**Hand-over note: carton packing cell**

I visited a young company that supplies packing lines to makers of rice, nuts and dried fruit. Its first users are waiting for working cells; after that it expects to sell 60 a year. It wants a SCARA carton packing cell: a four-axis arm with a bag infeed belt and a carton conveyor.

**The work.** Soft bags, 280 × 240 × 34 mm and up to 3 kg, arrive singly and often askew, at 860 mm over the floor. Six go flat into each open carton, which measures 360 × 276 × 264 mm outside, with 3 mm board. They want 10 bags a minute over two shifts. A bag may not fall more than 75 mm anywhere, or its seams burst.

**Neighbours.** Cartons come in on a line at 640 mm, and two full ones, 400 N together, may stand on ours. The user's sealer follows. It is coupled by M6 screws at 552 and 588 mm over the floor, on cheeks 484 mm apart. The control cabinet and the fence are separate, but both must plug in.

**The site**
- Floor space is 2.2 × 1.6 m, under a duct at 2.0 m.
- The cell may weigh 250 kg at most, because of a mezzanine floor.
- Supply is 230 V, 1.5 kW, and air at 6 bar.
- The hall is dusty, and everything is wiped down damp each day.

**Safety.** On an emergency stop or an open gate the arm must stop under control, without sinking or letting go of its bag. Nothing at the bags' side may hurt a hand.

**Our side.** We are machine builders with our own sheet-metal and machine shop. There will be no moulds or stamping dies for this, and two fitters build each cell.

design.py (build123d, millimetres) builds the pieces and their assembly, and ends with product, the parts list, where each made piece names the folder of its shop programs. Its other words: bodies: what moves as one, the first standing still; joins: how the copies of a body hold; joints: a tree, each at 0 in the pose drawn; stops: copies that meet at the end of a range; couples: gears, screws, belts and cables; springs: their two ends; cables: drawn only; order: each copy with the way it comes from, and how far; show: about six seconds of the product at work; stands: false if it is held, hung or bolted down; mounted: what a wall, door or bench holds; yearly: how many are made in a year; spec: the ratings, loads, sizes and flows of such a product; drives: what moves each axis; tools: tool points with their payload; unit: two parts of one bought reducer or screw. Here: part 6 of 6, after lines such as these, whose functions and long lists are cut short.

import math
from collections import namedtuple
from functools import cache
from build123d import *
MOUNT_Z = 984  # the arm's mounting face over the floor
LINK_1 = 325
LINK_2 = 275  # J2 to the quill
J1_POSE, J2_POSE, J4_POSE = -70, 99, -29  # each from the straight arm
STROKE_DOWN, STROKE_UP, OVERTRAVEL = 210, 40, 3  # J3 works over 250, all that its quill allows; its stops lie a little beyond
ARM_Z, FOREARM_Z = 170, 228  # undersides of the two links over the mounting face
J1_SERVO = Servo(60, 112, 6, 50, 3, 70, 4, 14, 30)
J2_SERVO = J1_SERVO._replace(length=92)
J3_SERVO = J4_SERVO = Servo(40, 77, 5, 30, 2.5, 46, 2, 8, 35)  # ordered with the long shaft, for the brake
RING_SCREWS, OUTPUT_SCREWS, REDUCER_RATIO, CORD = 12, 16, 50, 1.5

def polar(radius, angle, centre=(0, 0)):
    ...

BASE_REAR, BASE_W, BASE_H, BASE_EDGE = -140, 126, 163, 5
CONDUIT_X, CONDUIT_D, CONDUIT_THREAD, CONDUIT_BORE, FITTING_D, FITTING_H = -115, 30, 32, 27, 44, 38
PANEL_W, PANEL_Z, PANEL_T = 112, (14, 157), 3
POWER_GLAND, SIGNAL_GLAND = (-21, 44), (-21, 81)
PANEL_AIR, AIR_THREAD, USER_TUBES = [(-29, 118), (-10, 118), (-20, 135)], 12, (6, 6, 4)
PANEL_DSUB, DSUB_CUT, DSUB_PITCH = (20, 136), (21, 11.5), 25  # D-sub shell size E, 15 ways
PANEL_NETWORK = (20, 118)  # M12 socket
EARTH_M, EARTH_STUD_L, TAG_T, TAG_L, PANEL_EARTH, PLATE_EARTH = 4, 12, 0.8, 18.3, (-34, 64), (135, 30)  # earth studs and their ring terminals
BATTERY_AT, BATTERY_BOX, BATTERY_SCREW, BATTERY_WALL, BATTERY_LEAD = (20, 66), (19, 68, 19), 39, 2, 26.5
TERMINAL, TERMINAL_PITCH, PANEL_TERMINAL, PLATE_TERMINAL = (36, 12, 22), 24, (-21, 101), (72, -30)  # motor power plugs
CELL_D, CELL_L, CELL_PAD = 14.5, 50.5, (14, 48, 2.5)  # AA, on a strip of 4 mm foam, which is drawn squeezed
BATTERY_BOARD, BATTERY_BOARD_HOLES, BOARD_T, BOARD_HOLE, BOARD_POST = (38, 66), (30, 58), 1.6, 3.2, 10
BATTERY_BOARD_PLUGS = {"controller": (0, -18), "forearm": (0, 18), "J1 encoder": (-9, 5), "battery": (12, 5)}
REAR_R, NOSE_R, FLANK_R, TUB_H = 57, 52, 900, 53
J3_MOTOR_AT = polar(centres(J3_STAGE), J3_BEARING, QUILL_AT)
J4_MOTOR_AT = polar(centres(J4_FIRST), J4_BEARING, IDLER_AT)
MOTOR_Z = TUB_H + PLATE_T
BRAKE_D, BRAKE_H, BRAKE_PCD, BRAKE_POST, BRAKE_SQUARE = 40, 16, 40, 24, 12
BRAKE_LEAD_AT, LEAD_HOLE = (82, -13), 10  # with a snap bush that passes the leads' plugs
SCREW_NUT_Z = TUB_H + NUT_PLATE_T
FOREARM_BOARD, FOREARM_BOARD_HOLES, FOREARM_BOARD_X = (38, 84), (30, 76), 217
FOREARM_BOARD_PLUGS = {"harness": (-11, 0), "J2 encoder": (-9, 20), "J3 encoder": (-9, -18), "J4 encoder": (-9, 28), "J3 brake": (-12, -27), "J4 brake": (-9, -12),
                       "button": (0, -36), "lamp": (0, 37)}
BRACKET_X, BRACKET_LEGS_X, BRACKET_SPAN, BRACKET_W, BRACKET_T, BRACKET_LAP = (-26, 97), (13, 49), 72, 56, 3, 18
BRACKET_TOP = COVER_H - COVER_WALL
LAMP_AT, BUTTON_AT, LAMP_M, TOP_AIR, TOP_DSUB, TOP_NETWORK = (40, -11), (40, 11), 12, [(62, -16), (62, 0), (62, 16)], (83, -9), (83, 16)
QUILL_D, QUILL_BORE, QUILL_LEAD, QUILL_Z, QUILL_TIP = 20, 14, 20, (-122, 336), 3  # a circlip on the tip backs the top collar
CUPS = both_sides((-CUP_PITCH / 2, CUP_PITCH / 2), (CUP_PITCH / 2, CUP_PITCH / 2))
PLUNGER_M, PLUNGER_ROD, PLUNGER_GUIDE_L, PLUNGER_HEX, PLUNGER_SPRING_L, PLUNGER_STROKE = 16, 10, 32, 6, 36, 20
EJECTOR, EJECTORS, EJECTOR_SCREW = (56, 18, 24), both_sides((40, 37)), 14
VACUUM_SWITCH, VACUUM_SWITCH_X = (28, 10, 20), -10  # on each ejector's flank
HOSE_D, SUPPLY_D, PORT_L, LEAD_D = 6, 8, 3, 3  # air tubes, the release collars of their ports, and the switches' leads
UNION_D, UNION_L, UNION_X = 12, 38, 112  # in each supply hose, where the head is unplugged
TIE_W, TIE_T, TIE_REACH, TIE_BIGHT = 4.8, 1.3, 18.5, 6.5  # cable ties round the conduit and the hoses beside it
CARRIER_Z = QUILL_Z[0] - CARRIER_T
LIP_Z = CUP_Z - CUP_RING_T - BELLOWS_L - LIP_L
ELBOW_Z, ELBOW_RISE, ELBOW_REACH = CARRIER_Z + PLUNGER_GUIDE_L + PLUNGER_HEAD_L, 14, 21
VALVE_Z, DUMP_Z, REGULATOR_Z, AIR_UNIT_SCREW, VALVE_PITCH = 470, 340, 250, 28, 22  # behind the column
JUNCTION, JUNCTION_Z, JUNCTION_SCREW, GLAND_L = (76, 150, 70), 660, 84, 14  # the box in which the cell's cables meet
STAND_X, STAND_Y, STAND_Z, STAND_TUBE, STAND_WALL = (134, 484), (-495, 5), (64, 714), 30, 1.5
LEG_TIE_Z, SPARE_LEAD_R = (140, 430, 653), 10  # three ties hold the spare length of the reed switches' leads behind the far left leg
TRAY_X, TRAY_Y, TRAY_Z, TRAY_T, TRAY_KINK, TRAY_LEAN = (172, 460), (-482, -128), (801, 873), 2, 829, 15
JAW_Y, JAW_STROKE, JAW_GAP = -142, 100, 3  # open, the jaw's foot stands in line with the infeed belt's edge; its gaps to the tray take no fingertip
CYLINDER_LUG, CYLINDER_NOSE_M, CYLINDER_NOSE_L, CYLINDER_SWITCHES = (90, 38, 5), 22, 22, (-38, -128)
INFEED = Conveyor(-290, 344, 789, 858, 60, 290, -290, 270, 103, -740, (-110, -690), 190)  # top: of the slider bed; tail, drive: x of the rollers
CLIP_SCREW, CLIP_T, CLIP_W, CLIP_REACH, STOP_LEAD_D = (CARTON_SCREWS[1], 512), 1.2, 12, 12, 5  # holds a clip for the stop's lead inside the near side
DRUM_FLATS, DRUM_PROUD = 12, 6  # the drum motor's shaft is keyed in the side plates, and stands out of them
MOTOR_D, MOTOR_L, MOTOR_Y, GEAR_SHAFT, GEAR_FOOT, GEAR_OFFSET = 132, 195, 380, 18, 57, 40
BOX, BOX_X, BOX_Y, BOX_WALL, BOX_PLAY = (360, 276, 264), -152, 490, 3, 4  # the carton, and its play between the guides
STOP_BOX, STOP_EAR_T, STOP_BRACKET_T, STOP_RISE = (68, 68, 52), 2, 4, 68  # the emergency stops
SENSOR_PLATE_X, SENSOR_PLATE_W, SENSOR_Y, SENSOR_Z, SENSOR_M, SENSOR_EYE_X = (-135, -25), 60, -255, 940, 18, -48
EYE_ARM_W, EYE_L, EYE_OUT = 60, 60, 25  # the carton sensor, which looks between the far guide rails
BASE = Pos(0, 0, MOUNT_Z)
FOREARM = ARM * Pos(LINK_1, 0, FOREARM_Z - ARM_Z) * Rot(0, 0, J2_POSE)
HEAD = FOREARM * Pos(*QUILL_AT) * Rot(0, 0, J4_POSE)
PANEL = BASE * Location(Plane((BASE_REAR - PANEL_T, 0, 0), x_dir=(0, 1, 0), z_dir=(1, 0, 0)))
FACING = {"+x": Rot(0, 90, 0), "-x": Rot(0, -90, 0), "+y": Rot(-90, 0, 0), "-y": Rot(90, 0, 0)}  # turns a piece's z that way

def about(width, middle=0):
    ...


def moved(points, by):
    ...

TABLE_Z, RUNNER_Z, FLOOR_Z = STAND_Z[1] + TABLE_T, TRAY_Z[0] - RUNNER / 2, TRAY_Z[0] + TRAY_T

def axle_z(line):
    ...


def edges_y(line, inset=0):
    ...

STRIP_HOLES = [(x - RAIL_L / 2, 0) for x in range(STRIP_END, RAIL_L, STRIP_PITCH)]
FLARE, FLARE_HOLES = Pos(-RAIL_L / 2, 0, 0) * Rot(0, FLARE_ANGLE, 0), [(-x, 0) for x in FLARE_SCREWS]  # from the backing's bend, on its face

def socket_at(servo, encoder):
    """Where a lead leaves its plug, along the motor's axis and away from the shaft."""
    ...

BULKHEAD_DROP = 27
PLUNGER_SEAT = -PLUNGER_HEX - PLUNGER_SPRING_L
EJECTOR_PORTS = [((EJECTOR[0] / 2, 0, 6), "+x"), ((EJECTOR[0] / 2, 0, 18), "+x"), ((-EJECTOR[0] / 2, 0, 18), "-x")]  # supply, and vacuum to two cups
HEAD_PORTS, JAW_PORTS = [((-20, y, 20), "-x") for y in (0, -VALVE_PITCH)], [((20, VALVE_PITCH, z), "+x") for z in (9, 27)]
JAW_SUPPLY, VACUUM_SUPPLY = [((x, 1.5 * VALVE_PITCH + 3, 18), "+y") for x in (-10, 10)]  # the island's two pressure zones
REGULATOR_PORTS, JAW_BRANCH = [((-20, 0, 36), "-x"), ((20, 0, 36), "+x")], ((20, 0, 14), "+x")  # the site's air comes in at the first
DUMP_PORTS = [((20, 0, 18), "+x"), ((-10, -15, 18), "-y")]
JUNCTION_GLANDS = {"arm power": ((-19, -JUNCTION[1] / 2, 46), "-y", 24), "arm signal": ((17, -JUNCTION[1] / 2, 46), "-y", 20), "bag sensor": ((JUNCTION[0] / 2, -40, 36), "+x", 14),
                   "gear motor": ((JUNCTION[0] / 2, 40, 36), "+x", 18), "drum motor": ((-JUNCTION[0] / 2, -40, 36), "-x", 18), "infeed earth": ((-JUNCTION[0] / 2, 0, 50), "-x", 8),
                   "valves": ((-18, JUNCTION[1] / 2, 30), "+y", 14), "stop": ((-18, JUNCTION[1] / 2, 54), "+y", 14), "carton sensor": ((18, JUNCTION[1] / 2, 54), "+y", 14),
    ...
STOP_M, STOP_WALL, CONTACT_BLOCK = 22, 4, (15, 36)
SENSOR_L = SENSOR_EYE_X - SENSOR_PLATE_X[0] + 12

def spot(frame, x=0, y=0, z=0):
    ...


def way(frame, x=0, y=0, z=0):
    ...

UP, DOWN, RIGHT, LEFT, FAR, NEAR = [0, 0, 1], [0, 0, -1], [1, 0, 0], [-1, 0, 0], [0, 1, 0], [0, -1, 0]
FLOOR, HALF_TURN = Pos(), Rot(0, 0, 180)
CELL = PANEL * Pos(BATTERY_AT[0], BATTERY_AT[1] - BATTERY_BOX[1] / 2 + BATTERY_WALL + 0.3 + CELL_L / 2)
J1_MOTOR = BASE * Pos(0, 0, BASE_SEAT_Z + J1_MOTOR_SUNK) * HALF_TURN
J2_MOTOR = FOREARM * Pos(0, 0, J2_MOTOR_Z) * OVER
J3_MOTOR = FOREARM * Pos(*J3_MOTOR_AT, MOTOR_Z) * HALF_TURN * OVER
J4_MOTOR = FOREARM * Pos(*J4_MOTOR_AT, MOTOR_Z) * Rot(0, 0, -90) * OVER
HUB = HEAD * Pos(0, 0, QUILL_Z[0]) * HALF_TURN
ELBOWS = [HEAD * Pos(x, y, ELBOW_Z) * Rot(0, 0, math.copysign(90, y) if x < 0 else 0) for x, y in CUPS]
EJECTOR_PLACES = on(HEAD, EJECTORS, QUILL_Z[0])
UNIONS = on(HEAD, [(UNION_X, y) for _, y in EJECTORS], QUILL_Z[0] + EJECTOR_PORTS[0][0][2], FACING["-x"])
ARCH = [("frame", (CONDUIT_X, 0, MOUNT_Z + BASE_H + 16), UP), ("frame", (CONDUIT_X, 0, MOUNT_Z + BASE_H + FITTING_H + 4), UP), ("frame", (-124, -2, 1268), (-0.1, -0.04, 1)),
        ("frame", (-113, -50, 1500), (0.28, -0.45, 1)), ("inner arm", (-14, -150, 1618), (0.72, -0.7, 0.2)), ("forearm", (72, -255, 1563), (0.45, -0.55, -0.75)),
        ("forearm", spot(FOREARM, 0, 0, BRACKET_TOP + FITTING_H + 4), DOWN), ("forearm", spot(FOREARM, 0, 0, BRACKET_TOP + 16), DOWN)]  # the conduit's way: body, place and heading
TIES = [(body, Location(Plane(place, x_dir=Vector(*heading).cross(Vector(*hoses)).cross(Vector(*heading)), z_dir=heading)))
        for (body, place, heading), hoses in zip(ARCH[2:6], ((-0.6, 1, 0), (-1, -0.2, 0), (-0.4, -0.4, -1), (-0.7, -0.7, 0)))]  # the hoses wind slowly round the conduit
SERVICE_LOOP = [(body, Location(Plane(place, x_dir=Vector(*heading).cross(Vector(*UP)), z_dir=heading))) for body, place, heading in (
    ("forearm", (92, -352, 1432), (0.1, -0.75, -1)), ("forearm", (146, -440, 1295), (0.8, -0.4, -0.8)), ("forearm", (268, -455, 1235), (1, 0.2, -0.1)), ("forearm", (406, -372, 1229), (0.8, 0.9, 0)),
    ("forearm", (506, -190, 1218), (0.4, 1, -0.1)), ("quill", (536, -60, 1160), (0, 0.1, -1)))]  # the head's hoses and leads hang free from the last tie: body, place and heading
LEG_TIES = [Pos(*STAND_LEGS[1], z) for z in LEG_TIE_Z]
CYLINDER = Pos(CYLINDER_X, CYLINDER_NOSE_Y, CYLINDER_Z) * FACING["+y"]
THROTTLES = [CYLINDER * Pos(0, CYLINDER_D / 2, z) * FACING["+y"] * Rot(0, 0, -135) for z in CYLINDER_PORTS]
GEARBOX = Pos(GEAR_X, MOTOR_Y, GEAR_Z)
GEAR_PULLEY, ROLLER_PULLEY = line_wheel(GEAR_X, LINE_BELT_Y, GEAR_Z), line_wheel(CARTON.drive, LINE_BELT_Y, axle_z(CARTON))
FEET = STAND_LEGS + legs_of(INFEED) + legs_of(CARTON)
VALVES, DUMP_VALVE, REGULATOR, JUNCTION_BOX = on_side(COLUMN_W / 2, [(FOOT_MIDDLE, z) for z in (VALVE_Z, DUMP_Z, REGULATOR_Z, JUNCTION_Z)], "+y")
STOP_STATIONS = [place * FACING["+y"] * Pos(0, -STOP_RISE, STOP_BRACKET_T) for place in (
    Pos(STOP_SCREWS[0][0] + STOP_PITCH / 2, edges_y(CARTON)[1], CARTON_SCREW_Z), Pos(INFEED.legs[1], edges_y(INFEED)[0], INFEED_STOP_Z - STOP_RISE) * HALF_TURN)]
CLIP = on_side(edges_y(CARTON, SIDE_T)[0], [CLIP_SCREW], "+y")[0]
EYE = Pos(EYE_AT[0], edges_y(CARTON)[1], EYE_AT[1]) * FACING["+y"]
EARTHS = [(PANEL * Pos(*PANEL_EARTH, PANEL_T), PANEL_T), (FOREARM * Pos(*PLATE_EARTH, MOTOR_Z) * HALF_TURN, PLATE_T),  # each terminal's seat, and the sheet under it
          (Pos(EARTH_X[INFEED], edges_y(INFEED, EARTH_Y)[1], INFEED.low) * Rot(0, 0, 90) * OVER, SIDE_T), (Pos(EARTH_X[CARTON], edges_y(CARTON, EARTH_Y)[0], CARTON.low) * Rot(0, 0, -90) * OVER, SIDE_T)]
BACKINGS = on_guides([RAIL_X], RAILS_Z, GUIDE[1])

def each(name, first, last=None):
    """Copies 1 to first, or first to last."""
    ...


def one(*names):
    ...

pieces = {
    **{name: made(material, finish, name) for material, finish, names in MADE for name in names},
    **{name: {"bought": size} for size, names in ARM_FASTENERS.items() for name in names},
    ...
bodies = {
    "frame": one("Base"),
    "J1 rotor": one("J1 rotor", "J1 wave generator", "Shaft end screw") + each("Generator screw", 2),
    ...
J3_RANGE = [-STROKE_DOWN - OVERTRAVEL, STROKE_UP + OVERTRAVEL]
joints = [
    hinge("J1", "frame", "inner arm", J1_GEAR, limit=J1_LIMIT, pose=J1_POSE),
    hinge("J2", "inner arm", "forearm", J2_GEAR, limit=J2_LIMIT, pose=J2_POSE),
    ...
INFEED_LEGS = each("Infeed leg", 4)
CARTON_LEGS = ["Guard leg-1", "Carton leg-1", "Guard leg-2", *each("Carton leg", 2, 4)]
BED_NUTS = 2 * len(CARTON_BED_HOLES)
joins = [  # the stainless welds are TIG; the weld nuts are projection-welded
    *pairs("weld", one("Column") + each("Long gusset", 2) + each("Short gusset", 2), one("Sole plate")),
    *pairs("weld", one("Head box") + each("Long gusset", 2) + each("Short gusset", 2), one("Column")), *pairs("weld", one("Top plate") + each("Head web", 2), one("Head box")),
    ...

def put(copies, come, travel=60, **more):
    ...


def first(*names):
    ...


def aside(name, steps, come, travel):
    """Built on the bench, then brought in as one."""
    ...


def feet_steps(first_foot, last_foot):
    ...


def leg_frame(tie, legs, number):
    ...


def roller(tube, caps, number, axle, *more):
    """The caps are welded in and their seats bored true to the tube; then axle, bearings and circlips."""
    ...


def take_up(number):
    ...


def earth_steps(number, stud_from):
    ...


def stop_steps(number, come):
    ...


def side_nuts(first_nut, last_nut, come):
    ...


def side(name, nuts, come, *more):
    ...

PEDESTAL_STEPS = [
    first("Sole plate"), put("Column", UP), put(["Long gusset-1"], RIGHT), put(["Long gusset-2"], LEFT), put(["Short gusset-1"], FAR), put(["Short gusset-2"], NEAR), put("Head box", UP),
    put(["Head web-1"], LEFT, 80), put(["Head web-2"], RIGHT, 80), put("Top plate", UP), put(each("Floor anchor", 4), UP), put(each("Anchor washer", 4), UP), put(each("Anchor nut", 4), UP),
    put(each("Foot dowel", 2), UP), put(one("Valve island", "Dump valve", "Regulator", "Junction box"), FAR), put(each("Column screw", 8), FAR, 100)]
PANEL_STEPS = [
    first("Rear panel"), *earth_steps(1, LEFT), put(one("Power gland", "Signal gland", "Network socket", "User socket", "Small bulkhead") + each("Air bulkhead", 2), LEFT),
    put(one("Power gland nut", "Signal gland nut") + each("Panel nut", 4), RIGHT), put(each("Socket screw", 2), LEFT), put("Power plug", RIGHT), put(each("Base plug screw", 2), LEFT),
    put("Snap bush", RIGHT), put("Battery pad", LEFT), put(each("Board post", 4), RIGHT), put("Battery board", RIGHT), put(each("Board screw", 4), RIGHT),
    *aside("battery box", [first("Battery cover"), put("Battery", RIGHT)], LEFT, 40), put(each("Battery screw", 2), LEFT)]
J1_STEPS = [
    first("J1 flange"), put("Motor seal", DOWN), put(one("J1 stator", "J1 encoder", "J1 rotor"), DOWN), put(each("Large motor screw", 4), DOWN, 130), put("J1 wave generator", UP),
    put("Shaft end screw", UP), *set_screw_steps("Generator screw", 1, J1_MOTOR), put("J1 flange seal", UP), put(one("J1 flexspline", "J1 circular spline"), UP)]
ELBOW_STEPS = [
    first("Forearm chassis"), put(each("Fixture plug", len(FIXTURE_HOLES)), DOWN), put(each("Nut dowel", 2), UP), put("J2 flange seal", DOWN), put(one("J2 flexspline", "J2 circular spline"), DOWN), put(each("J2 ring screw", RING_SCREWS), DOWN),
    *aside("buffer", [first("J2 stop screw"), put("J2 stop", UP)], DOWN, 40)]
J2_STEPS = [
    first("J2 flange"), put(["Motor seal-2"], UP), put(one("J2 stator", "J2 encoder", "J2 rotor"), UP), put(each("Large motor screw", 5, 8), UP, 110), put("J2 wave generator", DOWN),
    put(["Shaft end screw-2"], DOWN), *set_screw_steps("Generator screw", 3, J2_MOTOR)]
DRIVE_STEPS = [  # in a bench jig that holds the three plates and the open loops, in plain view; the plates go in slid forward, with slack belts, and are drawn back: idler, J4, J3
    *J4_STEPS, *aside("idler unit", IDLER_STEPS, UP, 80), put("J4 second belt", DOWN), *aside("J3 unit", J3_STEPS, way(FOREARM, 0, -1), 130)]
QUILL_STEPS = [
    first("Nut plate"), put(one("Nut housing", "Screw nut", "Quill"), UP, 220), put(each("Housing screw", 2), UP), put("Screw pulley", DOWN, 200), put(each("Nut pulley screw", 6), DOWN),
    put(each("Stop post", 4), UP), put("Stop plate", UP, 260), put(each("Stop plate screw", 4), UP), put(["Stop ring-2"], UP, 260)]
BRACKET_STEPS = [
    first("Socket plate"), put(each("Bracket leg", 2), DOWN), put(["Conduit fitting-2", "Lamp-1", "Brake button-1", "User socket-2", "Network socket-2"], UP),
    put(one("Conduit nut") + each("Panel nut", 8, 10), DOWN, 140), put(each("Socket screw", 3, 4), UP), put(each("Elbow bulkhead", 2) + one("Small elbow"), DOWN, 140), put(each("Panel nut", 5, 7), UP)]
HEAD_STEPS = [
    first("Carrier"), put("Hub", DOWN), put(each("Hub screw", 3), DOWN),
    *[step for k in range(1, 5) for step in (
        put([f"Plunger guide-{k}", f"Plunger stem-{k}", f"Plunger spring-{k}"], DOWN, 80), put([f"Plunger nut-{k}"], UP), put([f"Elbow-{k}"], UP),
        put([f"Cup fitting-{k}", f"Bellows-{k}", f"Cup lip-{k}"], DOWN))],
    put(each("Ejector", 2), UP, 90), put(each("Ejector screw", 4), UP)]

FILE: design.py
ARM_STEPS = [
    first("Base"), put("Rating plate", NEAR, 30), put(each("Stop screw", 2) + one("Conduit fitting"), UP), *aside("J1 unit", J1_STEPS, UP, 160), put(each("J1 ring screw", RING_SCREWS), UP),
    *aside("panel", PANEL_STEPS, LEFT, 60), put(each("Panel screw", 4), LEFT),
    put("J1 output seal", UP), *aside("arm unit", [first("Inner arm"), put(["Grease plug-1"], UP), put(["Grease plug-2"], DOWN), put(["Stop screw-3"], DOWN), put("J1 stop", DOWN)], UP, 60),
    put(each("J1 output screw", OUTPUT_SCREWS), UP), put("Arm cap", UP), put(each("Cap screw", 3), UP),
    put("J2 output seal", UP), *aside("elbow unit", ELBOW_STEPS, UP, 60), put(each("J2 output screw", OUTPUT_SCREWS), DOWN), put("Belly plate", DOWN), put(each("Belly screw", 6), DOWN),
    put("J2 pilot seal", UP), *aside("J2 unit", J2_STEPS, UP, 100), put(each("J2 flange screw", 4), UP, 130),
    put(["Nut housing-2", "Spline nut-1"], DOWN), put(each("Housing screw", 3, 8), DOWN), put("Stop ring", DOWN), put("Wiper", DOWN), put("Spline pulley", UP), put(each("Nut pulley screw", 7, 12), UP),
    *aside("drive train", DRIVE_STEPS, UP, 140), put(each("Plate screw", 10) + each("Plate washer", 10), UP, 100),
    *aside("quill unit", QUILL_STEPS, UP, 280), put(each("Nut plate screw", 4), UP), put(each("Board post", 5, 8), UP), put("Forearm board", UP), put(each("Board screw", 5, 8), UP),
    *aside("bracket unit", BRACKET_STEPS, UP, 120), put(each("Bracket screw", 4), UP, 170),
    put("Forearm cover", UP, 290), put(each("Cover screw", 4), UP, 140), put("Nut cover", DOWN, 130), put(each("Cover screw", 5, 7), DOWN),
    put(["Collar-1"], DOWN), put(["Collar-2"], UP), put(each("Collar screw", 2), way(HEAD, 0, -1), 30), put("Quill circlip", UP, 30),
    put("Quill plug", UP, 30), put("Quill tube", UP, 250)]
TABLE_STEPS = [
    first("Stand leg"), put(each("Long rail", 2), FAR), put(["Stand leg-2"], FAR), put(each("Short rail", 4), RIGHT), put(["Stand leg-3"], RIGHT), put(each("Long rail", 3, 4), FAR), put(["Stand leg-4"], FAR),
    put(each("Stand plug", 4), DOWN), put("Table top", UP), put(each("Tray prop", 4), UP), *feet_steps(1, 4),
    *aside("tray unit", [first("Tray"), put(each("Runner", 2) + one("Cylinder lug"), DOWN), put(one("Slide housing", "Slide yoke"), FAR, 180), put(each("Slide screw", 4), NEAR),
                         *aside("cylinder unit", [first("Cylinder", "Piston rod"), put("Rod nut", FAR)], NEAR, 180), put(each("Throttle", 2), DOWN),
                         *aside("jaw unit", [first("Jaw"), put("Jaw finger", FAR)], FAR, 70), put(each("Finger screw", 2), FAR)], UP, 100),
    put(each("Runner bolt", 2), NEAR), put(each("Runner bolt", 3, 4), FAR)]
INFEED_STEPS = [
    *aside("infeed bed unit", [first("Infeed bed"), put(each("Bed weld nut", 4), FAR, 30), put(each("Bed weld nut", 5, 8), NEAR, 30), put(each("Nip stud", 5, 8), UP, 30),
                               put(each("Infeed nip guard", 2), DOWN, 70), put(each("Nip nut", 5, 8), DOWN)], UP, 60),
    *side("Infeed far side", (3, 4, 7, 8), FAR, *earth_steps(3, UP)), put(each("Bed bolt", 3, 5), FAR), put(one("Drum shell", "Drum stator"), NEAR, 370),
    put(["Take up block-2"], RIGHT, 120), put(each("Block bolt", 5, 8), FAR),
    *aside("infeed tail unit", roller("Infeed roller-1", each("Infeed roller cap", 2), 1, "Infeed axle"), NEAR, 360), put(["Take up screw-2"], RIGHT),
    put("Infeed belt", NEAR, 330), *take_up(1), *side("Infeed near side", (1, 2, 5, 6), NEAR), put(each("Bed bolt", 2) + each("Block bolt", 4), NEAR),
    *aside("sensor unit", [first("Sensor bridge"), put("Sensor bracket", UP), put(each("Sensor bolt", 2), UP),
                           *aside("sensor", [first("Bag sensor"), put(["Sensor nut-1"], LEFT, 30)], LEFT, 130), put(["Sensor nut-2"], RIGHT, 130)], UP, 100), put("Bridge bolt", NEAR),
    *aside("infeed legs 1", leg_frame("Infeed tie-1", INFEED_LEGS[:2], 1) + feet_steps(5, 6), DOWN, 60),
    *aside("infeed legs 2", [*leg_frame("Infeed tie-2", INFEED_LEGS[2:], 3), put(["Stop bracket-2"], NEAR), *feet_steps(7, 8)], DOWN, 60), put(each("Leg bolt", 8), DOWN), *stop_steps(2, NEAR)]
DRIVE_FRAME_STEPS = [
    *leg_frame("Carton tie-1", CARTON_LEGS[:2], 5), put("Motor shelf", UP, 260), *aside("carton legs 2", leg_frame("Carton tie-2", CARTON_LEGS[2:4], 7), RIGHT, 80),
    *aside("hood", [first("Hood back"), put("Hood rim", NEAR)], UP, 400), *feet_steps(9, 12), put(each("Hood spacer", 2), NEAR), put(each("Hood screw", 2), FAR)]
GEAR_STEPS = [first("Gear motor", "Gear shaft"), put("Gear key", way(GEAR_PULLEY, 1), 20), put("Gear pulley", NEAR), put(["Pulley screw-9"], way(GEAR_PULLEY, 0, 1), 30)]


def guide_steps(number):
    posts, rails, screws = (3 * number - 2, 3 * number), (2 * number - 1, 2 * number), 2 * len(STRIP_HOLES)
    out = NEAR if number == 1 else FAR
    straps = [step for k in range(posts[0], posts[1] + 1) for step in aside(f"strap {k}", [{"put": [f"Guide strap-{k}"]}, put([f"Guide rod-{k}"], out)], out, 40)]
    return [*aside(f"guide {number}", [{"put": each("Guide rail", *rails)}, put(each("Rail backing", *rails), out), put(each("Strip screw", screws * (number - 1) + 1, screws * number), out),
                                       put(each("Flare strip", *rails), [-v for v in out]), put(each("Flare screw", 4 * number - 3, 4 * number), way(BACKINGS[rails[0]] * FLARE, 0, 0, 1)),
                                       *straps, put(each("Rail screw", 6 * number - 5, 6 * number), out), put(each("Guide post", *posts), out, 100), put(each("Clamp lever", *posts), UP)], UP, 200), put(each("Post bolt", 6 * number - 5, 6 * number), out)]


LID_PATH = [[75 * v for v in way(ROLLER_PULLEY, 1)], [-60, 0, 30], [-520, 0, 0], [0, 0, -160], [0, -200, 0]]  # off the axle, over the leg's tie and out under the side
CARTON_STEPS = [  # the gearbox stands slid forward on two loose bolts until the head roller is fast and the belt is on; then it is drawn back and bolted, and the hood is shut
    *DRIVE_FRAME_STEPS, {"group": "gear unit", "steps": GEAR_STEPS}, {"put": ["@gear unit"], "path": [[0, 40, 0], [0, 0, 400]]}, put(each("Gear bolt", 2), DOWN),
    *aside("head roller unit", roller("Carton roller-2", each("Carton roller cap", 3, 4), 5, "Drive axle", put("Roller pulley", NEAR, 100), put(each("Roller pulley screw", 4), NEAR)), FAR, 510),
    put("Line drive belt", NEAR, 100),
    *side("Near head side", (9, 10, 13, 14), NEAR, side_nuts(BED_NUTS + 6, BED_NUTS + 6, FAR), *earth_steps(4, UP)), put("Bearing plate", NEAR), put("Axle spacer", RIGHT), put("Spacer bolt", NEAR),
    *aside("carton bed unit", [first("Carton bed"), side_nuts(1, BED_NUTS // 2, FAR), side_nuts(BED_NUTS // 2 + 1, BED_NUTS, NEAR), put(each("Nip stud", 4), UP, 30),
                               put(each("Nip guard", 2), DOWN, 110), put(each("Nip nut", 4), DOWN)], LEFT, 1400),
    *side("Near tail side", (17, 18), NEAR, side_nuts(BED_NUTS + 5, BED_NUTS + 5, FAR), put("Clip screw", NEAR), put("Lead clip", FAR), put("Clip nut", FAR)),
    put(each("Side screw", 9) + one("Splice plate"), NEAR), put(each("Splice bolt", 2) + each("Low splice bolt", 2), NEAR),
    *aside("carton tail unit", roller("Carton roller-1", each("Carton roller cap", 2), 3, "Carton axle", *take_up(3), *take_up(4)), FAR, 510), put(each("Block bolt", 9, 12), NEAR),
    put("Carton belt", FAR, 470), *side("Far tail side", (19, 20), FAR, side_nuts(BED_NUTS + 7, BED_NUTS + 7, NEAR)),
    *side("Far head side", (11, 12, 15, 16), FAR, side_nuts(BED_NUTS + 8, BED_NUTS + 8, NEAR)), put("Stop bracket", FAR), put(each("Stop bracket screw", 2), FAR), *stop_steps(1, FAR),
    put(each("Side screw", 10, 16) + ["Sensor splice-1", "Bearing plate-2"] + each("Block bolt", 13, 16), FAR),
    put(each("Splice bolt", 3, 4) + each("Low splice bolt", 3, 4) + one("Axle bolt"), FAR),
    *aside("eye", [first("Carton sensor"), put(["Sensor nut-3"], FAR)], FAR, 40), put(["Sensor nut-4"], NEAR, 30),
    *aside("outfeed unit", [first("Outfeed slide"), side_nuts(BED_NUTS + 1, BED_NUTS + 2, FAR), side_nuts(BED_NUTS + 3, BED_NUTS + 4, NEAR),
                            side_nuts(BED_NUTS + 9, BED_NUTS + 10, FAR), side_nuts(BED_NUTS + 11, BED_NUTS + 12, NEAR)], RIGHT, 60),
    put(each("Splice bolt", 5, 6) + each("Sealer screw", 2), NEAR), put(each("Splice bolt", 7, 8) + each("Sealer screw", 3, 4), FAR),
    *aside("carton legs 3", leg_frame("Carton tie-3", CARTON_LEGS[4:], 9) + feet_steps(13, 14), DOWN, 60), put(each("Leg bolt", 11, 20), DOWN),
    {"put": each("Leg bolt", 9, 10), "path": [[0, 0, -20], [0, -80, 0]]},
    put(each("Gear bolt", 3, 4), DOWN), {"put": one("Hood front"), "path": LID_PATH}, put(each("Hood screw", 3, 4), NEAR),
    put(each("Rivet nut", 4), NEAR), put("Drive guard", NEAR), put(each("Guard screw", 4), NEAR), *guide_steps(1), *guide_steps(2)]
order = [
    *PEDESTAL_STEPS, *aside("carton line unit", CARTON_STEPS, FAR, 300), *aside("infeed unit", INFEED_STEPS, NEAR, 400), *aside("pick table", TABLE_STEPS, RIGHT, 300),
    *aside("arm", ARM_STEPS, UP, 200), put(each("Foot screw", 4), UP), *aside("head", HEAD_STEPS, DOWN, 40), put("Hub clamp screw", way(HUB, 0, -1), 90),
    put(each("Hose union", 2), way(HEAD, 1)), {"put": each("Cable tie", len(TIES)) + each("Leg tie", len(LEG_TIES)), "in_place": "tied"}, put("Carton", UP, 200)]


def via(body, frame, place, heading):
    return [body, spot(frame, *place), way(frame, *heading)]


def cable(d, *through, finish="black rubber"):
    return {"d": d, "finish": finish, "through": list(through)}


def in_cell(*points):
    return [via("frame", FLOOR, *point) for point in points]


def in_base(*points):
    return [via("frame", BASE, *point) for point in points]


def in_forearm(*points):
    return [via("forearm", FOREARM, *point) for point in points]


def on_head(*points):
    return [via("quill", HEAD, *point) for point in points]


def on_panel(place, depth, inward=1):
    return via("frame", PANEL, (*place, depth), (0, 0, inward))


def battery_board(plug, inward=1):
    return on_panel(moved([BATTERY_BOARD_PLUGS[plug]], BATTERY_AT)[0], PANEL_T + BOARD_POST + BOARD_T, inward)


def forearm_board(plug):
    return via("forearm", FOREARM, (*moved([FOREARM_BOARD_PLUGS[plug]], (FOREARM_BOARD_X, 0))[0], SCREW_NUT_Z + BOARD_POST + BOARD_T), DOWN)


def motor_lead(body, frame, servo, encoder=False):
    return via(body, frame, socket_at(servo, encoder), DOWN)


def forearm_plug(dx):
    return via("forearm", FOREARM, (PLATE_TERMINAL[0] + dx, PLATE_TERMINAL[1], MOTOR_Z + TERMINAL[2]), DOWN)


def base_plug(dy, inward=1):
    return on_panel((PANEL_TERMINAL[0] + dy, PANEL_TERMINAL[1]), PANEL_T + TERMINAL[2], inward)


def at_port(frame, port, heading=UP):
    return via("frame", frame * Pos(*port[0]) * FACING[port[1]], (0, 0, PORT_L), heading)


def earth_wire(k, body, *onward):
    return cable(3, via(body, EARTHS[k][0], (TAG_L, 0, 2.5), RIGHT), *onward, finish="#9cc43a plastic")


def junction(gland):
    start, facing, _ = JUNCTION_GLANDS[gland]
    return via("frame", JUNCTION_BOX * Pos(*start) * FACING[facing], (0, 0, GLAND_L), DOWN)


ARCH_PLANE = (Vector(*spot(FOREARM)[:2]) - Vector(CONDUIT_X, 0)).normalized()


def along_arch(aside=0, outward=0):
    """The conduit's way, or one beside it."""
    side = Vector(0, 0, 1).cross(ARCH_PLANE)
    return [via(body, Pos(Vector(*place) + aside * side + outward * Vector(*heading).cross(side).normalized()), (0, 0, 0), heading) for body, place, heading in ARCH]


def through_conduit(aside, outward, short=0):
    """From under the base's fitting to under the forearm's."""
    arch = along_arch(aside, outward)
    return [[arch[0][0], [*arch[0][1][:2], MOUNT_Z + BASE_H - 8 + short], UP], *arch[1:-1], [arch[-1][0], [*arch[-1][1][:2], spot(FOREARM, 0, 0, BRACKET_TOP - 6 + short)[2]], DOWN]]


def user_air(k, aside, outward, bend):
    return cable(USER_TUBES[k], on_panel(PANEL_AIR[k], 12), *in_base(bend), *through_conduit(aside, outward, 4),
                 *in_forearm(((TOP_AIR[k][0] - 16, TOP_AIR[k][1], BRACKET_TOP - BRACKET_T - BULKHEAD_DROP), RIGHT)), finish="blue plastic")


def to_head(k, tied, aside=0):
    """The way of a hose, or of a lead beside it: up the pedestal, through the conduit's ties, and in a wide service loop round the forearm's nose.

    From the last tie to its union a hose is over 1100 long; with J3 fully down and J4 half a turn either way it needs 930 at most.
    """
    dy, y = (HOSE_D + 0.5) * k, EJECTORS[k][1]
    return [*in_cell(((-139 - aside, 10 + dy, 837), (-0.3, -0.15, 1)), ((-184 - aside, -42 + dy, 1030), UP)),
            *[via(body, tie, (tied[0], tied[1] * (2 * k - 1), 0), UP) for body, tie in TIES],
            *[via(body, frame, (tied[0] - TIE_REACH, tied[1] * (2 * k - 1), 0), UP) for body, frame in SERVICE_LOOP],
            *on_head(((172 + 8 * k + aside, y + 36, -100 + aside), (0, -1, -0.3)))]


def head_hose(k):
    """From its valve to an ejector."""
    return cable(HOSE_D, at_port(VALVES, HEAD_PORTS[k]), *in_cell(((-88, 56 + (HOSE_D + 0.5) * k, 560), (-0.15, -0.1, 1))), *to_head(k, (TIE_REACH, HOSE_D / 2 + 0.1)),
                 *[via("quill", UNIONS[k], (0, 0, z), UP) for z in about(UNION_L)], via("quill", EJECTOR_PLACES[k], (EJECTOR[0] / 2 + PORT_L, 0, EJECTOR_PORTS[0][0][2]), LEFT))


def vacuum_lead(k):
    gland, flank = junction(f"vacuum switch {k}"), -(EJECTOR[1] + VACUUM_SWITCH[1]) / 2
    return cable(LEAD_D, [*gland[:2], LEFT], *to_head(k, (TIE_REACH + 4.7, LEAD_D / 2 + 0.1), 5), *on_head(((UNION_X, EJECTORS[k][1] - 10, QUILL_Z[0] + 7), LEFT)),
                 via("quill", EJECTOR_PLACES[k], (VACUUM_SWITCH_X + VACUUM_SWITCH[0] / 2, flank, EJECTOR[2] / 2), LEFT))


def cup_hose(k):
    """A loop from an ejector to a cup's elbow, which rides on its plunger. The rear two cross behind the hub, so that each ejector has a diagonal pair."""
    (x, y), (ex, ey) = CUPS[k], EJECTORS[k in (0, 3)]
    out, aside, z = math.copysign(1, x), math.copysign(1, y), QUILL_Z[0] + EJECTOR_PORTS[1][0][2]
    middle = (z + ELBOW_Z + ELBOW_RISE) / 2
    if x > 0:
        lead, crown = [((x + 24, ey, z), RIGHT)], ((x + 54, (y + ey) / 2, middle), (0, y - ey, 40))
    else:
        lead = [((-38, 0, z + (HOSE_D + 1) * k), (0, aside, 0)), ((-28, y + aside * 12, z + 6), (0, aside, 0.1))]
        crown = ((x + 17, y + aside * 50, middle + 3), (-1, 0, 1))
    return cable(HOSE_D, *on_head(((ex + out * (EJECTOR[0] / 2 + PORT_L), ey, z), (out, 0, 0)), *lead), via(f"cup {k + 1}", HEAD, *crown), via(f"cup {k + 1}", ELBOWS[k], (ELBOW_REACH, 0, ELBOW_RISE), LEFT))


def cylinder_hose(k):
    return cable(HOSE_D, via("frame", THROTTLES[k], (ELBOW_REACH, 0, ELBOW_RISE), RIGHT),
                 *in_cell(((240 - 10 * k, -200, TABLE_Z + 8), (0, 1, -0.1)), ((220 - 10 * k, -70, TABLE_Z + 4), (-0.4, 1, 0)), ((116, 30 + 8 * k, TABLE_Z - 4), (-0.7, 0.5, -0.4)),
                          ((44 + 8 * k, 52 + 14 * k, 520), DOWN)), at_port(VALVES, JAW_PORTS[k], DOWN))


def jaw_lead(k):
    """Over the table, down its leg and up again, and across to the junction box."""
    r, behind = SPARE_LEAD_R + LEAD_D * k, (STAND_TUBE + LEAD_D) / 2
    spare = [*[via("frame", tie, (r, behind, 0), DOWN) for tie in LEG_TIES[::-1]], via("frame", LEG_TIES[0], (0, behind, -r), LEFT), *[via("frame", tie, (-r, behind, 0), UP) for tie in LEG_TIES]]
    return cable(LEAD_D, via("frame", CYLINDER, (0, 20, CYLINDER_SWITCHES[k]), FAR), via("frame", CYLINDER, (0, 44 + 6 * k, CYLINDER_SWITCHES[k] + 30), UP),
                 *in_cell(((252 + 6 * k, -200, TABLE_Z + 4), FAR), ((228 + 6 * k, -60, TABLE_Z + 3), (-0.5, 1, 0)), ((172 + 4 * k, 18, TABLE_Z - 4), (-0.5, 0.2, -1))), *spare,
                 *in_cell(((112, 30, 686 - 5 * k), (-1, 0.5, 0))), junction(f"jaw switch {k}"))


def stop_lead(k, gland, *onward):
    return cable(STOP_LEAD_D, *[via("frame", STOP_STATIONS[k], (0, y, STOP_BOX[2] / 2), FAR) for y in (CONTACT_BLOCK[0] / 2, STOP_BOX[1] / 2 + GLAND_L)], *in_cell(*onward), junction(gland))


def brake_lead(k, axis):
    hole = moved([BRAKE_LEAD_AT], (0, 3.4 * k - 1.7))[0]
    start = (((J3_MOTOR_AT[0] - BRAKE_D / 2, J3_MOTOR_AT[1], 18), LEFT), ((J4_MOTOR_AT[0], J4_MOTOR_AT[1] - BRAKE_D / 2, 18), NEAR))[k]
    return cable(3, *in_forearm(start, ((*hole, TUB_H - 6), UP), ((*hole, MOTOR_Z + 4), UP), ((106, 4, 92 + 4 * k), (1, 0.5, 0.3)), ((170, -12 + 4 * k, 104), (1, -0.5, 0))), forearm_board(f"{axis} brake"))


# The controller's cabinet is left out; its trunk plugs into the junction box. Supply rails and what they feed:
#   230 V AC, 6.5 A, mains through isolator, breaker, filter and two safety contactors: four servo drives, the first two with safety-rated limits for J1 and J2, and two inverters
#   24 V DC, 3 A, the cabinet's supply: both brakes, lamp, valves, sensors and switches, both boards, stop circuit
#   5 V DC, 1 A, from a step-down converter on each board: the J1 encoder, 0.17 A, from the battery board; the other three, 0.5 A, from the forearm board
#     The signal harness has 14 cores of 0.14 mm2, 0.16 ohm each: the converter's 0.13 A lose 0.04 V of 24, and brakes and lamp have a return core of their own
#   3.6 V, the cell on the rear panel: the encoders' turn counters while the mains are off
#   air, 6 to 7 bar, 100 l/min, through the regulator at 5.5 bar to the ejectors' valves, and through the dump valve at 1.5 bar to the jaw's
#   J1 motor, 2.8 A, 8.4 A peak: drive 1, arm power cable (0.75 mm2), base plug, J1 lead
#   J2, J3 and J4 motors, 1.6, 1.1 and 1.1 A, three times that at peak: drives 2 to 4, arm power cable, base plug, power harness (0.5 mm2), forearm plug, their leads
#   J1 encoder: drive 1, arm signal cable, battery board. J2 to J4 encoders: drives 2 to 4, battery board, signal harness, forearm board
#   J3 and J4 brakes, 0.25 A each, side by side: the controller's brake relay, or the release button, each through a diode on the forearm board. Lamp: the "drives on" output
#     Their leads end in JST PH plugs that differ in size: the brakes' have 2 ways, the button's 3 (wires on 1 and 3), the lamp's 4 (on 1 and 4), the encoders' 5
#   gyroscope on the forearm board: the controller's buffered I2C port. Bag and carton sensors: inputs 1 and 2. Valves: outputs 1 to 3
#   vacuum switches, 20 mA each: inputs 3 and 4, by leads tied to the hoses. The line to the cups has no valve: an open cup leaves it at about -7 kPa, a bag draws it past the -40 kPa
#     at which the switch makes. A pick counts only if both report at the lift and over the carton; either diagonal pair alone holds the bag
#   reed switches, jaw open and jaw shut: inputs 5 and 6, by leads beside the cylinder's hoses
#   drum motor, 0.45 A, and gear motor, 1 A: one inverter each, by their own cables. Each drive and inverter has its own breaker, and the 24 V its own fuse
#   earth: the junction box's stud, and from it the pedestal, a stud on each conveyor and, by a core of the power cable, the studs in base and forearm
#   emergency stops, on the infeed's operator side and behind the carton line, both outside the fence: two channels in series to the safety relay
#   the fence's gate switch or light curtain: two more channels, by the junction box's gate socket; while it is open or unplugged the cell can't start
#     On either, the relay drops the dump valve at once, and reads its monitor back, so the jaw is limp;
#     the drives brake at full torque, and after 0.5 s it drops the contactors and both brakes (stop category 1). The vacuum stays on
#   without power each drive shorts its motor through a braking resistor; the controller slows every axis before the end of its range. The arm has no fan
cables = [
    cable(CONDUIT_D, *along_arch(), finish="#2b2d33 plastic"),
    cable(12, on_panel(POWER_GLAND, 9, -1), on_panel(POWER_GLAND, -31, -1), *in_cell(((-221, -21, 962), DOWN), ((-164, -6, 846), (0.6, 0.45, -1)), ((-90, 78, 812), (1, 0.4, -0.3))), junction("arm power")),
    cable(9, on_panel(SIGNAL_GLAND, 8, -1), on_panel(SIGNAL_GLAND, -27, -1), *in_cell(((-207, -6, 1018), DOWN), ((-158, 22, 862), (0.5, 0.45, -1)), ((-66, 92, 830), (1, 0.1, -0.2))), junction("arm signal")),
    cable(8, on_panel(POWER_GLAND, 9), *in_base(((-93, -24, 79), (-0.1, -0.2, 1))), base_plug(-8, -1)),
    cable(6, on_panel(SIGNAL_GLAND, 8), *in_base(((-96, -1, 65), (0, 1, -0.8))), battery_board("controller", -1)),
    cable(5, motor_lead("frame", J1_MOTOR, J1_SERVO), *in_base(((-55, -10, 48), LEFT), ((-78, -14, 74), UP)), base_plug(8, -1)),
    cable(3, motor_lead("frame", J1_MOTOR, J1_SERVO, True), *in_base(((-52, 7, 31), LEFT), ((-84, 10, 56), (-1, 0, 1))), battery_board("J1 encoder", -1)),

    cable(2, via("frame", CELL, (0, CELL_L / 2, -8), FAR), *[on_panel((BATTERY_AT[0], BATTERY_AT[1] + BATTERY_LEAD), depth) for depth in (0, PANEL_T + 1)], *in_base(((-131, 22, 101), (0, 0.3, 1)), ((-130, 36, 114), (1, 0.7, 0.5)), ((-91, 29, 74), (-0.5, -0.2, -1))), battery_board("battery", -1), finish="red plastic"),
    cable(8, base_plug(0), *in_base(((-55, -26, 65), (0.4, 0.6, -1)), ((-70, 1, 37), (-1, 0.5, -0.2)), ((-118, 3, 106), (0.5, -0.2, 1))), *through_conduit(0, -8),
          *in_forearm(((30, -12, 134), (1, -0.5, -0.25)), ((66, -28, 108), (0.3, -0.1, -1))), forearm_plug(0)),
    cable(6, battery_board("forearm"), *in_base(((-100, 16, 112), (0, -0.3, 1))), *through_conduit(0, 0), *in_forearm(((26, 20, 139), (1, 0.5, 0)), ((70, 28, 140), RIGHT), ((160, 4, 118), (1, -0.2, -0.3))), forearm_board("harness")),
    cable(5, on_panel(PANEL_DSUB, 10), *in_base(((-114, 14, 137), (1, -0.6, 0.5))), *through_conduit(9, 0),
          *in_forearm(((30, -6, 134), (1, -0.2, 0)), ((61, -10, 135.5), RIGHT), ((*TOP_DSUB, BRACKET_TOP - 10), UP))),
    user_air(0, -8, -4, ((-110, -20, 131), (0.3, 0.6, 1))), user_air(1, 5, 7, ((-110, -5, 129), (0.6, 0.7, 1))), user_air(2, -9, 4, ((-117, -11, 141), (0.2, 1, 0.7))),
    cable(4, motor_lead("forearm", J2_MOTOR, J2_SERVO), *in_forearm(((48, -18, 114), (1, -0.9, 0))), forearm_plug(-12)),
    cable(4, motor_lead("forearm", J3_MOTOR, J3_SERVO), *in_forearm(((83, -21, 124), (-1, -0.3, 0))), forearm_plug(-6)),
    cable(4, motor_lead("forearm", J4_MOTOR, J4_SERVO), *in_forearm(((72, -16, 125), (0.5, -1, 0))), forearm_plug(12)),
    cable(3, motor_lead("forearm", J2_MOTOR, J2_SERVO, True), *in_forearm(((46, -6, 134), (0.7, -0.7, 0)), ((92, -8, 140), (1, 0.3, 0)), ((170, 14, 116), (1, 0.2, -0.4))), forearm_board("J2 encoder")),
    cable(3, motor_lead("forearm", J3_MOTOR, J3_SERVO, True), *in_forearm(((111, -27, 143), (1, 0.2, 0)), ((180, -18, 118), (1, 0, -0.6))), forearm_board("J3 encoder")),
    cable(3, motor_lead("forearm", J4_MOTOR, J4_SERVO, True), *in_forearm(((90, 4, 144), (1, 0.3, 0)), ((172, 24, 116), (1, 0.1, -0.4))), forearm_board("J4 encoder")),
    brake_lead(0, "J3"), brake_lead(1, "J4"),
    cable(2, *in_forearm(((*LAMP_AT, BRACKET_TOP - 12), DOWN), ((52, -24, 153), (1, -0.3, 0)), ((110, -6, 150), (1, 0.5, -0.1)), ((190, 32, 112), (1, 0.3, -0.7))), forearm_board("lamp")),
    cable(2, *in_forearm(((*BUTTON_AT, BRACKET_TOP - 12), DOWN), ((52, 24, 153), (1, 0.3, 0)), ((110, 6, 150), (1, -0.5, -0.1)), ((190, -31, 112), (1, -0.3, -0.7))), forearm_board("button")),
    *[line(k) for line in (head_hose, vacuum_lead, cylinder_hose, jaw_lead) for k in range(2)], *[cup_hose(k) for k in range(4)],
    cable(SUPPLY_D, at_port(REGULATOR, REGULATOR_PORTS[1]), *in_cell(((30, 76, 290), UP), ((8, 70, 368), (-0.6, -0.15, 1))), at_port(VALVES, VACUUM_SUPPLY, DOWN), finish="blue plastic"),
    cable(HOSE_D, at_port(REGULATOR, JAW_BRANCH), *in_cell(((34, 54, 295), UP)), at_port(DUMP_VALVE, DUMP_PORTS[0], DOWN), finish="blue plastic"),
    cable(HOSE_D, at_port(DUMP_VALVE, DUMP_PORTS[1]), at_port(VALVES, JAW_SUPPLY, DOWN), finish="blue plastic"),
    cable(5, via("frame", DUMP_VALVE, (-20, 0, 44), LEFT), *in_cell(((-100, 88, 400), UP), ((-112, 94, 570), UP)), junction("dump valve")),
    cable(5, via("frame", VALVES, (0, -1.5 * VALVE_PITCH + 2, 50), NEAR), junction("valves")),
    cable(5, *in_cell(((SENSOR_PLATE_X[0] + SENSOR_L + 12, SENSOR_Y, SENSOR_Z), RIGHT), ((4, -200, 925), (0, 1, -0.3)), ((14, -109, 862), DOWN), ((40, -20, 780), (0.2, 1, -0.6))), junction("bag sensor")),
    cable(7, *in_cell(((INFEED.drive, edges_y(INFEED)[1] + DRUM_PROUD, axle_z(INFEED)), FAR), ((-710, -82, 824), RIGHT), ((-300, -108, 806), RIGHT)), junction("drum motor")),
    cable(8, via("frame", GEARBOX, (30 - MOTOR_L - GLAND_L, MOTOR_D / 2 + 16, GEAR_OFFSET), LEFT), *in_cell(((330, 400, 460), (-1, -0.9, 0.2)), ((140, 226, 474), (-0.6, -0.8, 0.3))), junction("gear motor")),
    stop_lead(0, "stop", ((-527, 760, 515), DOWN), ((-529, 715, 472), NEAR), ((-534, 320, 496), (0, -1, 0.1)), (spot(CLIP, 0, CLIP_REACH, STOP_LEAD_D / 2 + CLIP_T), RIGHT),
              ((-140, 282, 494), (1, 0.3, -0.1)), ((-70, 302, 480), (1, -0.1, -0.8)), ((-30, 240, 470), NEAR)),
    stop_lead(1, "infeed stop", ((-672, -488, 640), (1, 0.1, -1)), ((-640, -440, 632), (0.2, 1, 0.4)), ((-630, -320, 768), (0, 1, 0.3)), ((-600, -150, 780), (0.8, 1, 0)), ((-300, -100, 778), (1, 0.2, -0.1)),
              ((-150, 30, 670), (0.8, 0.7, -0.5))),
    cable(5, via("frame", EYE, (0, 0, EYE_L + 12 - EYE_OUT), UP), *in_cell(((40, 812, 660), DOWN), ((60, 715, 472), NEAR), ((30, 240, 472), (-0.1, -1, 0))), junction("carton sensor")),
    cable(5, on_panel(PANEL_NETWORK, 12), *in_base(((-115, 12, 129), (0.2, -0.7, 1))), *through_conduit(-2, 10),
          *in_forearm(((31, 18, 144), (1, 0.5, 0)), ((64, 33, 138), (1, -0.2, 0.1)), ((*TOP_NETWORK, BRACKET_TOP - 12), UP)), finish="green plastic"),
    earth_wire(0, "frame", *in_base(((-126, -4, 61), (1, 0, -0.3)), ((-114, -13, 50), (-0.2, -1, -0.6))), on_panel(POWER_GLAND, 9, -1)),
    earth_wire(1, "forearm", *in_forearm(((99, 18, 78), (-0.2, -0.6, 1)), ((90, -14, 104), (-0.7, -1, 0))), forearm_plug(6)),
    earth_wire(2, "frame", *in_cell(((-200, -40, 750), (0.4, 1, -0.6))), junction("infeed earth")),
    earth_wire(3, "frame", junction("line earth")),
]

BAG, BAG_SHIFT = (280, 240, 34), 30  # a bag; it is laid off the carton's middle, away from the hoses' side of the head
PICK_AT, PLACE_AT = (TRAY_X[1] - TRAY_T - BAG[0] / 2, TRAY_Y[0] + TRAY_T + BAG[1] / 2), (BOX_X + BAG_SHIFT, BOX_Y)  # the bag lies squared in the tray's corner
PICK_DEPTH, JAW_SHUT = FLOOR_Z + BAG[2] - MOUNT_Z - FOREARM_Z - LIP_Z, PICK_AT[1] + BAG[1] / 2 - JAW_Y


def over(x, y, turn):
    """The moves that bring the quill over a place, with the head turned so far from the lines."""
    elbow = math.degrees(math.acos((x ** 2 + y ** 2 - LINK_1 ** 2 - LINK_2 ** 2) / (2 * LINK_1 * LINK_2)))
    along, across = polar(LINK_2, elbow, (LINK_1, 0))
    shoulder = math.degrees(math.atan2(y, x) - math.atan2(across, along))
    return {"J1": round(shoulder - J1_POSE, 1), "J2": round(elbow - J2_POSE, 1), "J4": round(turn - shoulder - elbow - J4_POSE, 1)}


product = {
    "name": "SCARA carton packing cell",
    "yearly": 60,
    "pieces": pieces,
    "bodies": bodies,
    "joins": joins,
    "joints": joints,
    "stops": [{"joint": "J3", "at": J3_RANGE[0], "between": ["Collar-2", "Stop ring-2"]}, {"joint": "J3", "at": J3_RANGE[1], "between": ["Collar-1", "Stop ring-1"]},
              *[{"joint": f"plunger {k}", "at": end, "between": [f"Plunger stem-{k}", f"Plunger guide-{k}"]} for k in range(1, 5) for end in (0, PLUNGER_STROKE)],
              *[{"joint": "squaring jaw", "at": end, "between": ["Piston rod-1", "Cylinder-1"]} for end in (-JAW_STROKE, 0)]],
    "couples": [
        {"follows": "J1 motor", "drive": "J1", "ratio": REDUCER_RATIO + 1, "between": ["J1 wave generator-1", "J1 circular spline-1"], "unit": True},
        {"follows": "J2 motor", "drive": "J2", "ratio": -REDUCER_RATIO - 1, "between": ["J2 wave generator-1", "J2 circular spline-1"], "unit": True},
        {"follows": "J3 nut", "drive": "J3", "ratio": -360 / QUILL_LEAD, "between": ["Screw nut-1", "Quill-1"], "unit": True},  # the nut also turns with J4, to hold the height
        {"follows": "J3 motor", "drive": "J3 nut", "between": ["J3 motor pulley-1", "Screw pulley-1"], "belt": "J3 belt-1"},
        {"follows": "J4 idler", "drive": "J4", "between": ["Idler pinion-1", "Spline pulley-1"], "belt": "J4 second belt-1"},
        {"follows": "J4 motor", "drive": "J4 idler", "between": ["J4 motor pulley-1", "Idler wheel-1"], "belt": "J4 first belt-1"},
        {"follows": "infeed tail roller", "drive": "infeed", "between": ["Infeed roller-1", "Drum shell-1"], "belt": "Infeed belt-1"},
        {"follows": "carton head roller", "drive": "carton line", "between": ["Roller pulley-1", "Gear pulley-1"], "belt": "Line drive belt-1"},
        {"follows": "carton tail roller", "drive": "carton head roller", "between": ["Carton roller-1", "Carton roller-2"], "belt": "Carton belt-1"}],
    "springs": [{"copy": f"Plunger spring-{k}", "from": ["quill", spot(HEAD, x, y, CARRIER_Z - PLUNGER_HEX)], "to": [f"cup {k}", spot(HEAD, x, y, CARRIER_Z + PLUNGER_SEAT)]} for k, (x, y) in enumerate(CUPS, 1)],
    "drives": [
        {"joint": "J1", "by": ["J1 stator-1", "J1 rotor-1"], "rated": 48, "peak": 127, "speed": 450},
        {"joint": "J2", "by": ["J2 stator-1", "J2 rotor-1"], "rated": 24, "peak": 70, "speed": 650},
        {"joint": "J3", "by": ["J3 stator-1", "J3 rotor-1"], "rated": 135, "peak": 400, "speed": 1300, "brake": True, "with": "J4"},
        {"joint": "J4", "by": ["J4 stator-1", "J4 rotor-1"], "rated": 3.1, "peak": 9, "speed": 2000, "brake": True},
        {"joint": "squaring jaw", "by": ["Cylinder-1", "Piston rod-1"], "rated": 60, "peak": 60, "speed": 300},  # at its own regulator's 1.5 bar, which neither crushes a bag nor harms a hand
        {"joint": "infeed", "by": ["Drum stator-1", "Drum shell-1"], "rated": 2.5, "peak": 5, "speed": 1900},
        {"joint": "carton line", "by": ["Gear motor-1", "Gear shaft-1"], "rated": 19, "peak": 35, "speed": 400}],
    "tools": [{"on": "Carrier-1", "at": spot(HEAD, 0, 0, LIP_Z), "payload_kg": 3}],
    "cables": cables,
    "order": order,
    "show": [
        {"move": {"infeed": 900, **over(*PICK_AT, 0)}, "seconds": 0.7},
        {"move": {"squaring jaw": JAW_SHUT}, "seconds": 0.4},
        {"move": {"J3": PICK_DEPTH}, "seconds": 0.5},
        {"move": {"J3": STROKE_UP, "squaring jaw": 0}, "seconds": 0.6},
        {"move": over(*PLACE_AT, 180), "seconds": 1.3},
        {"move": {"J3": -STROKE_DOWN}, "seconds": 0.7},
        {"move": {"J3": STROKE_UP}, "seconds": 0.6},
        {"move": {"J1": 0, "J2": 0, "J4": 0, "carton line": 360}, "seconds": 1.3},
        {"move": {"J3": 0}, "seconds": 0.3}],
    "stands": False,
    "mounted": one("Sole plate") + each("Floor anchor", 4) + each("Foot pad", len(FEET)),  # the pads' anchors and the fence round the cell are the site's, and left off
    "spec": {"grams": 185000,
             "volts": 230, "watts": 1500,
             "loads": [{"on": "Carrier-1", "newtons": 150, "way": UP}, {"on": "Tray-1", "newtons": 150, "way": DOWN}, {"on": "Carton bed-1", "newtons": 400, "way": DOWN}],  # J3's push, and two full cartons
             "flows": [{"of": "air", "bar": 0.85, "in": spot(HEAD, *cup, LIP_Z + 2), "out": spot(elbow, ELBOW_REACH - 2, 0, ELBOW_RISE), "bore": 4} for cup, elbow in zip(CUPS, ELBOWS)]},
}
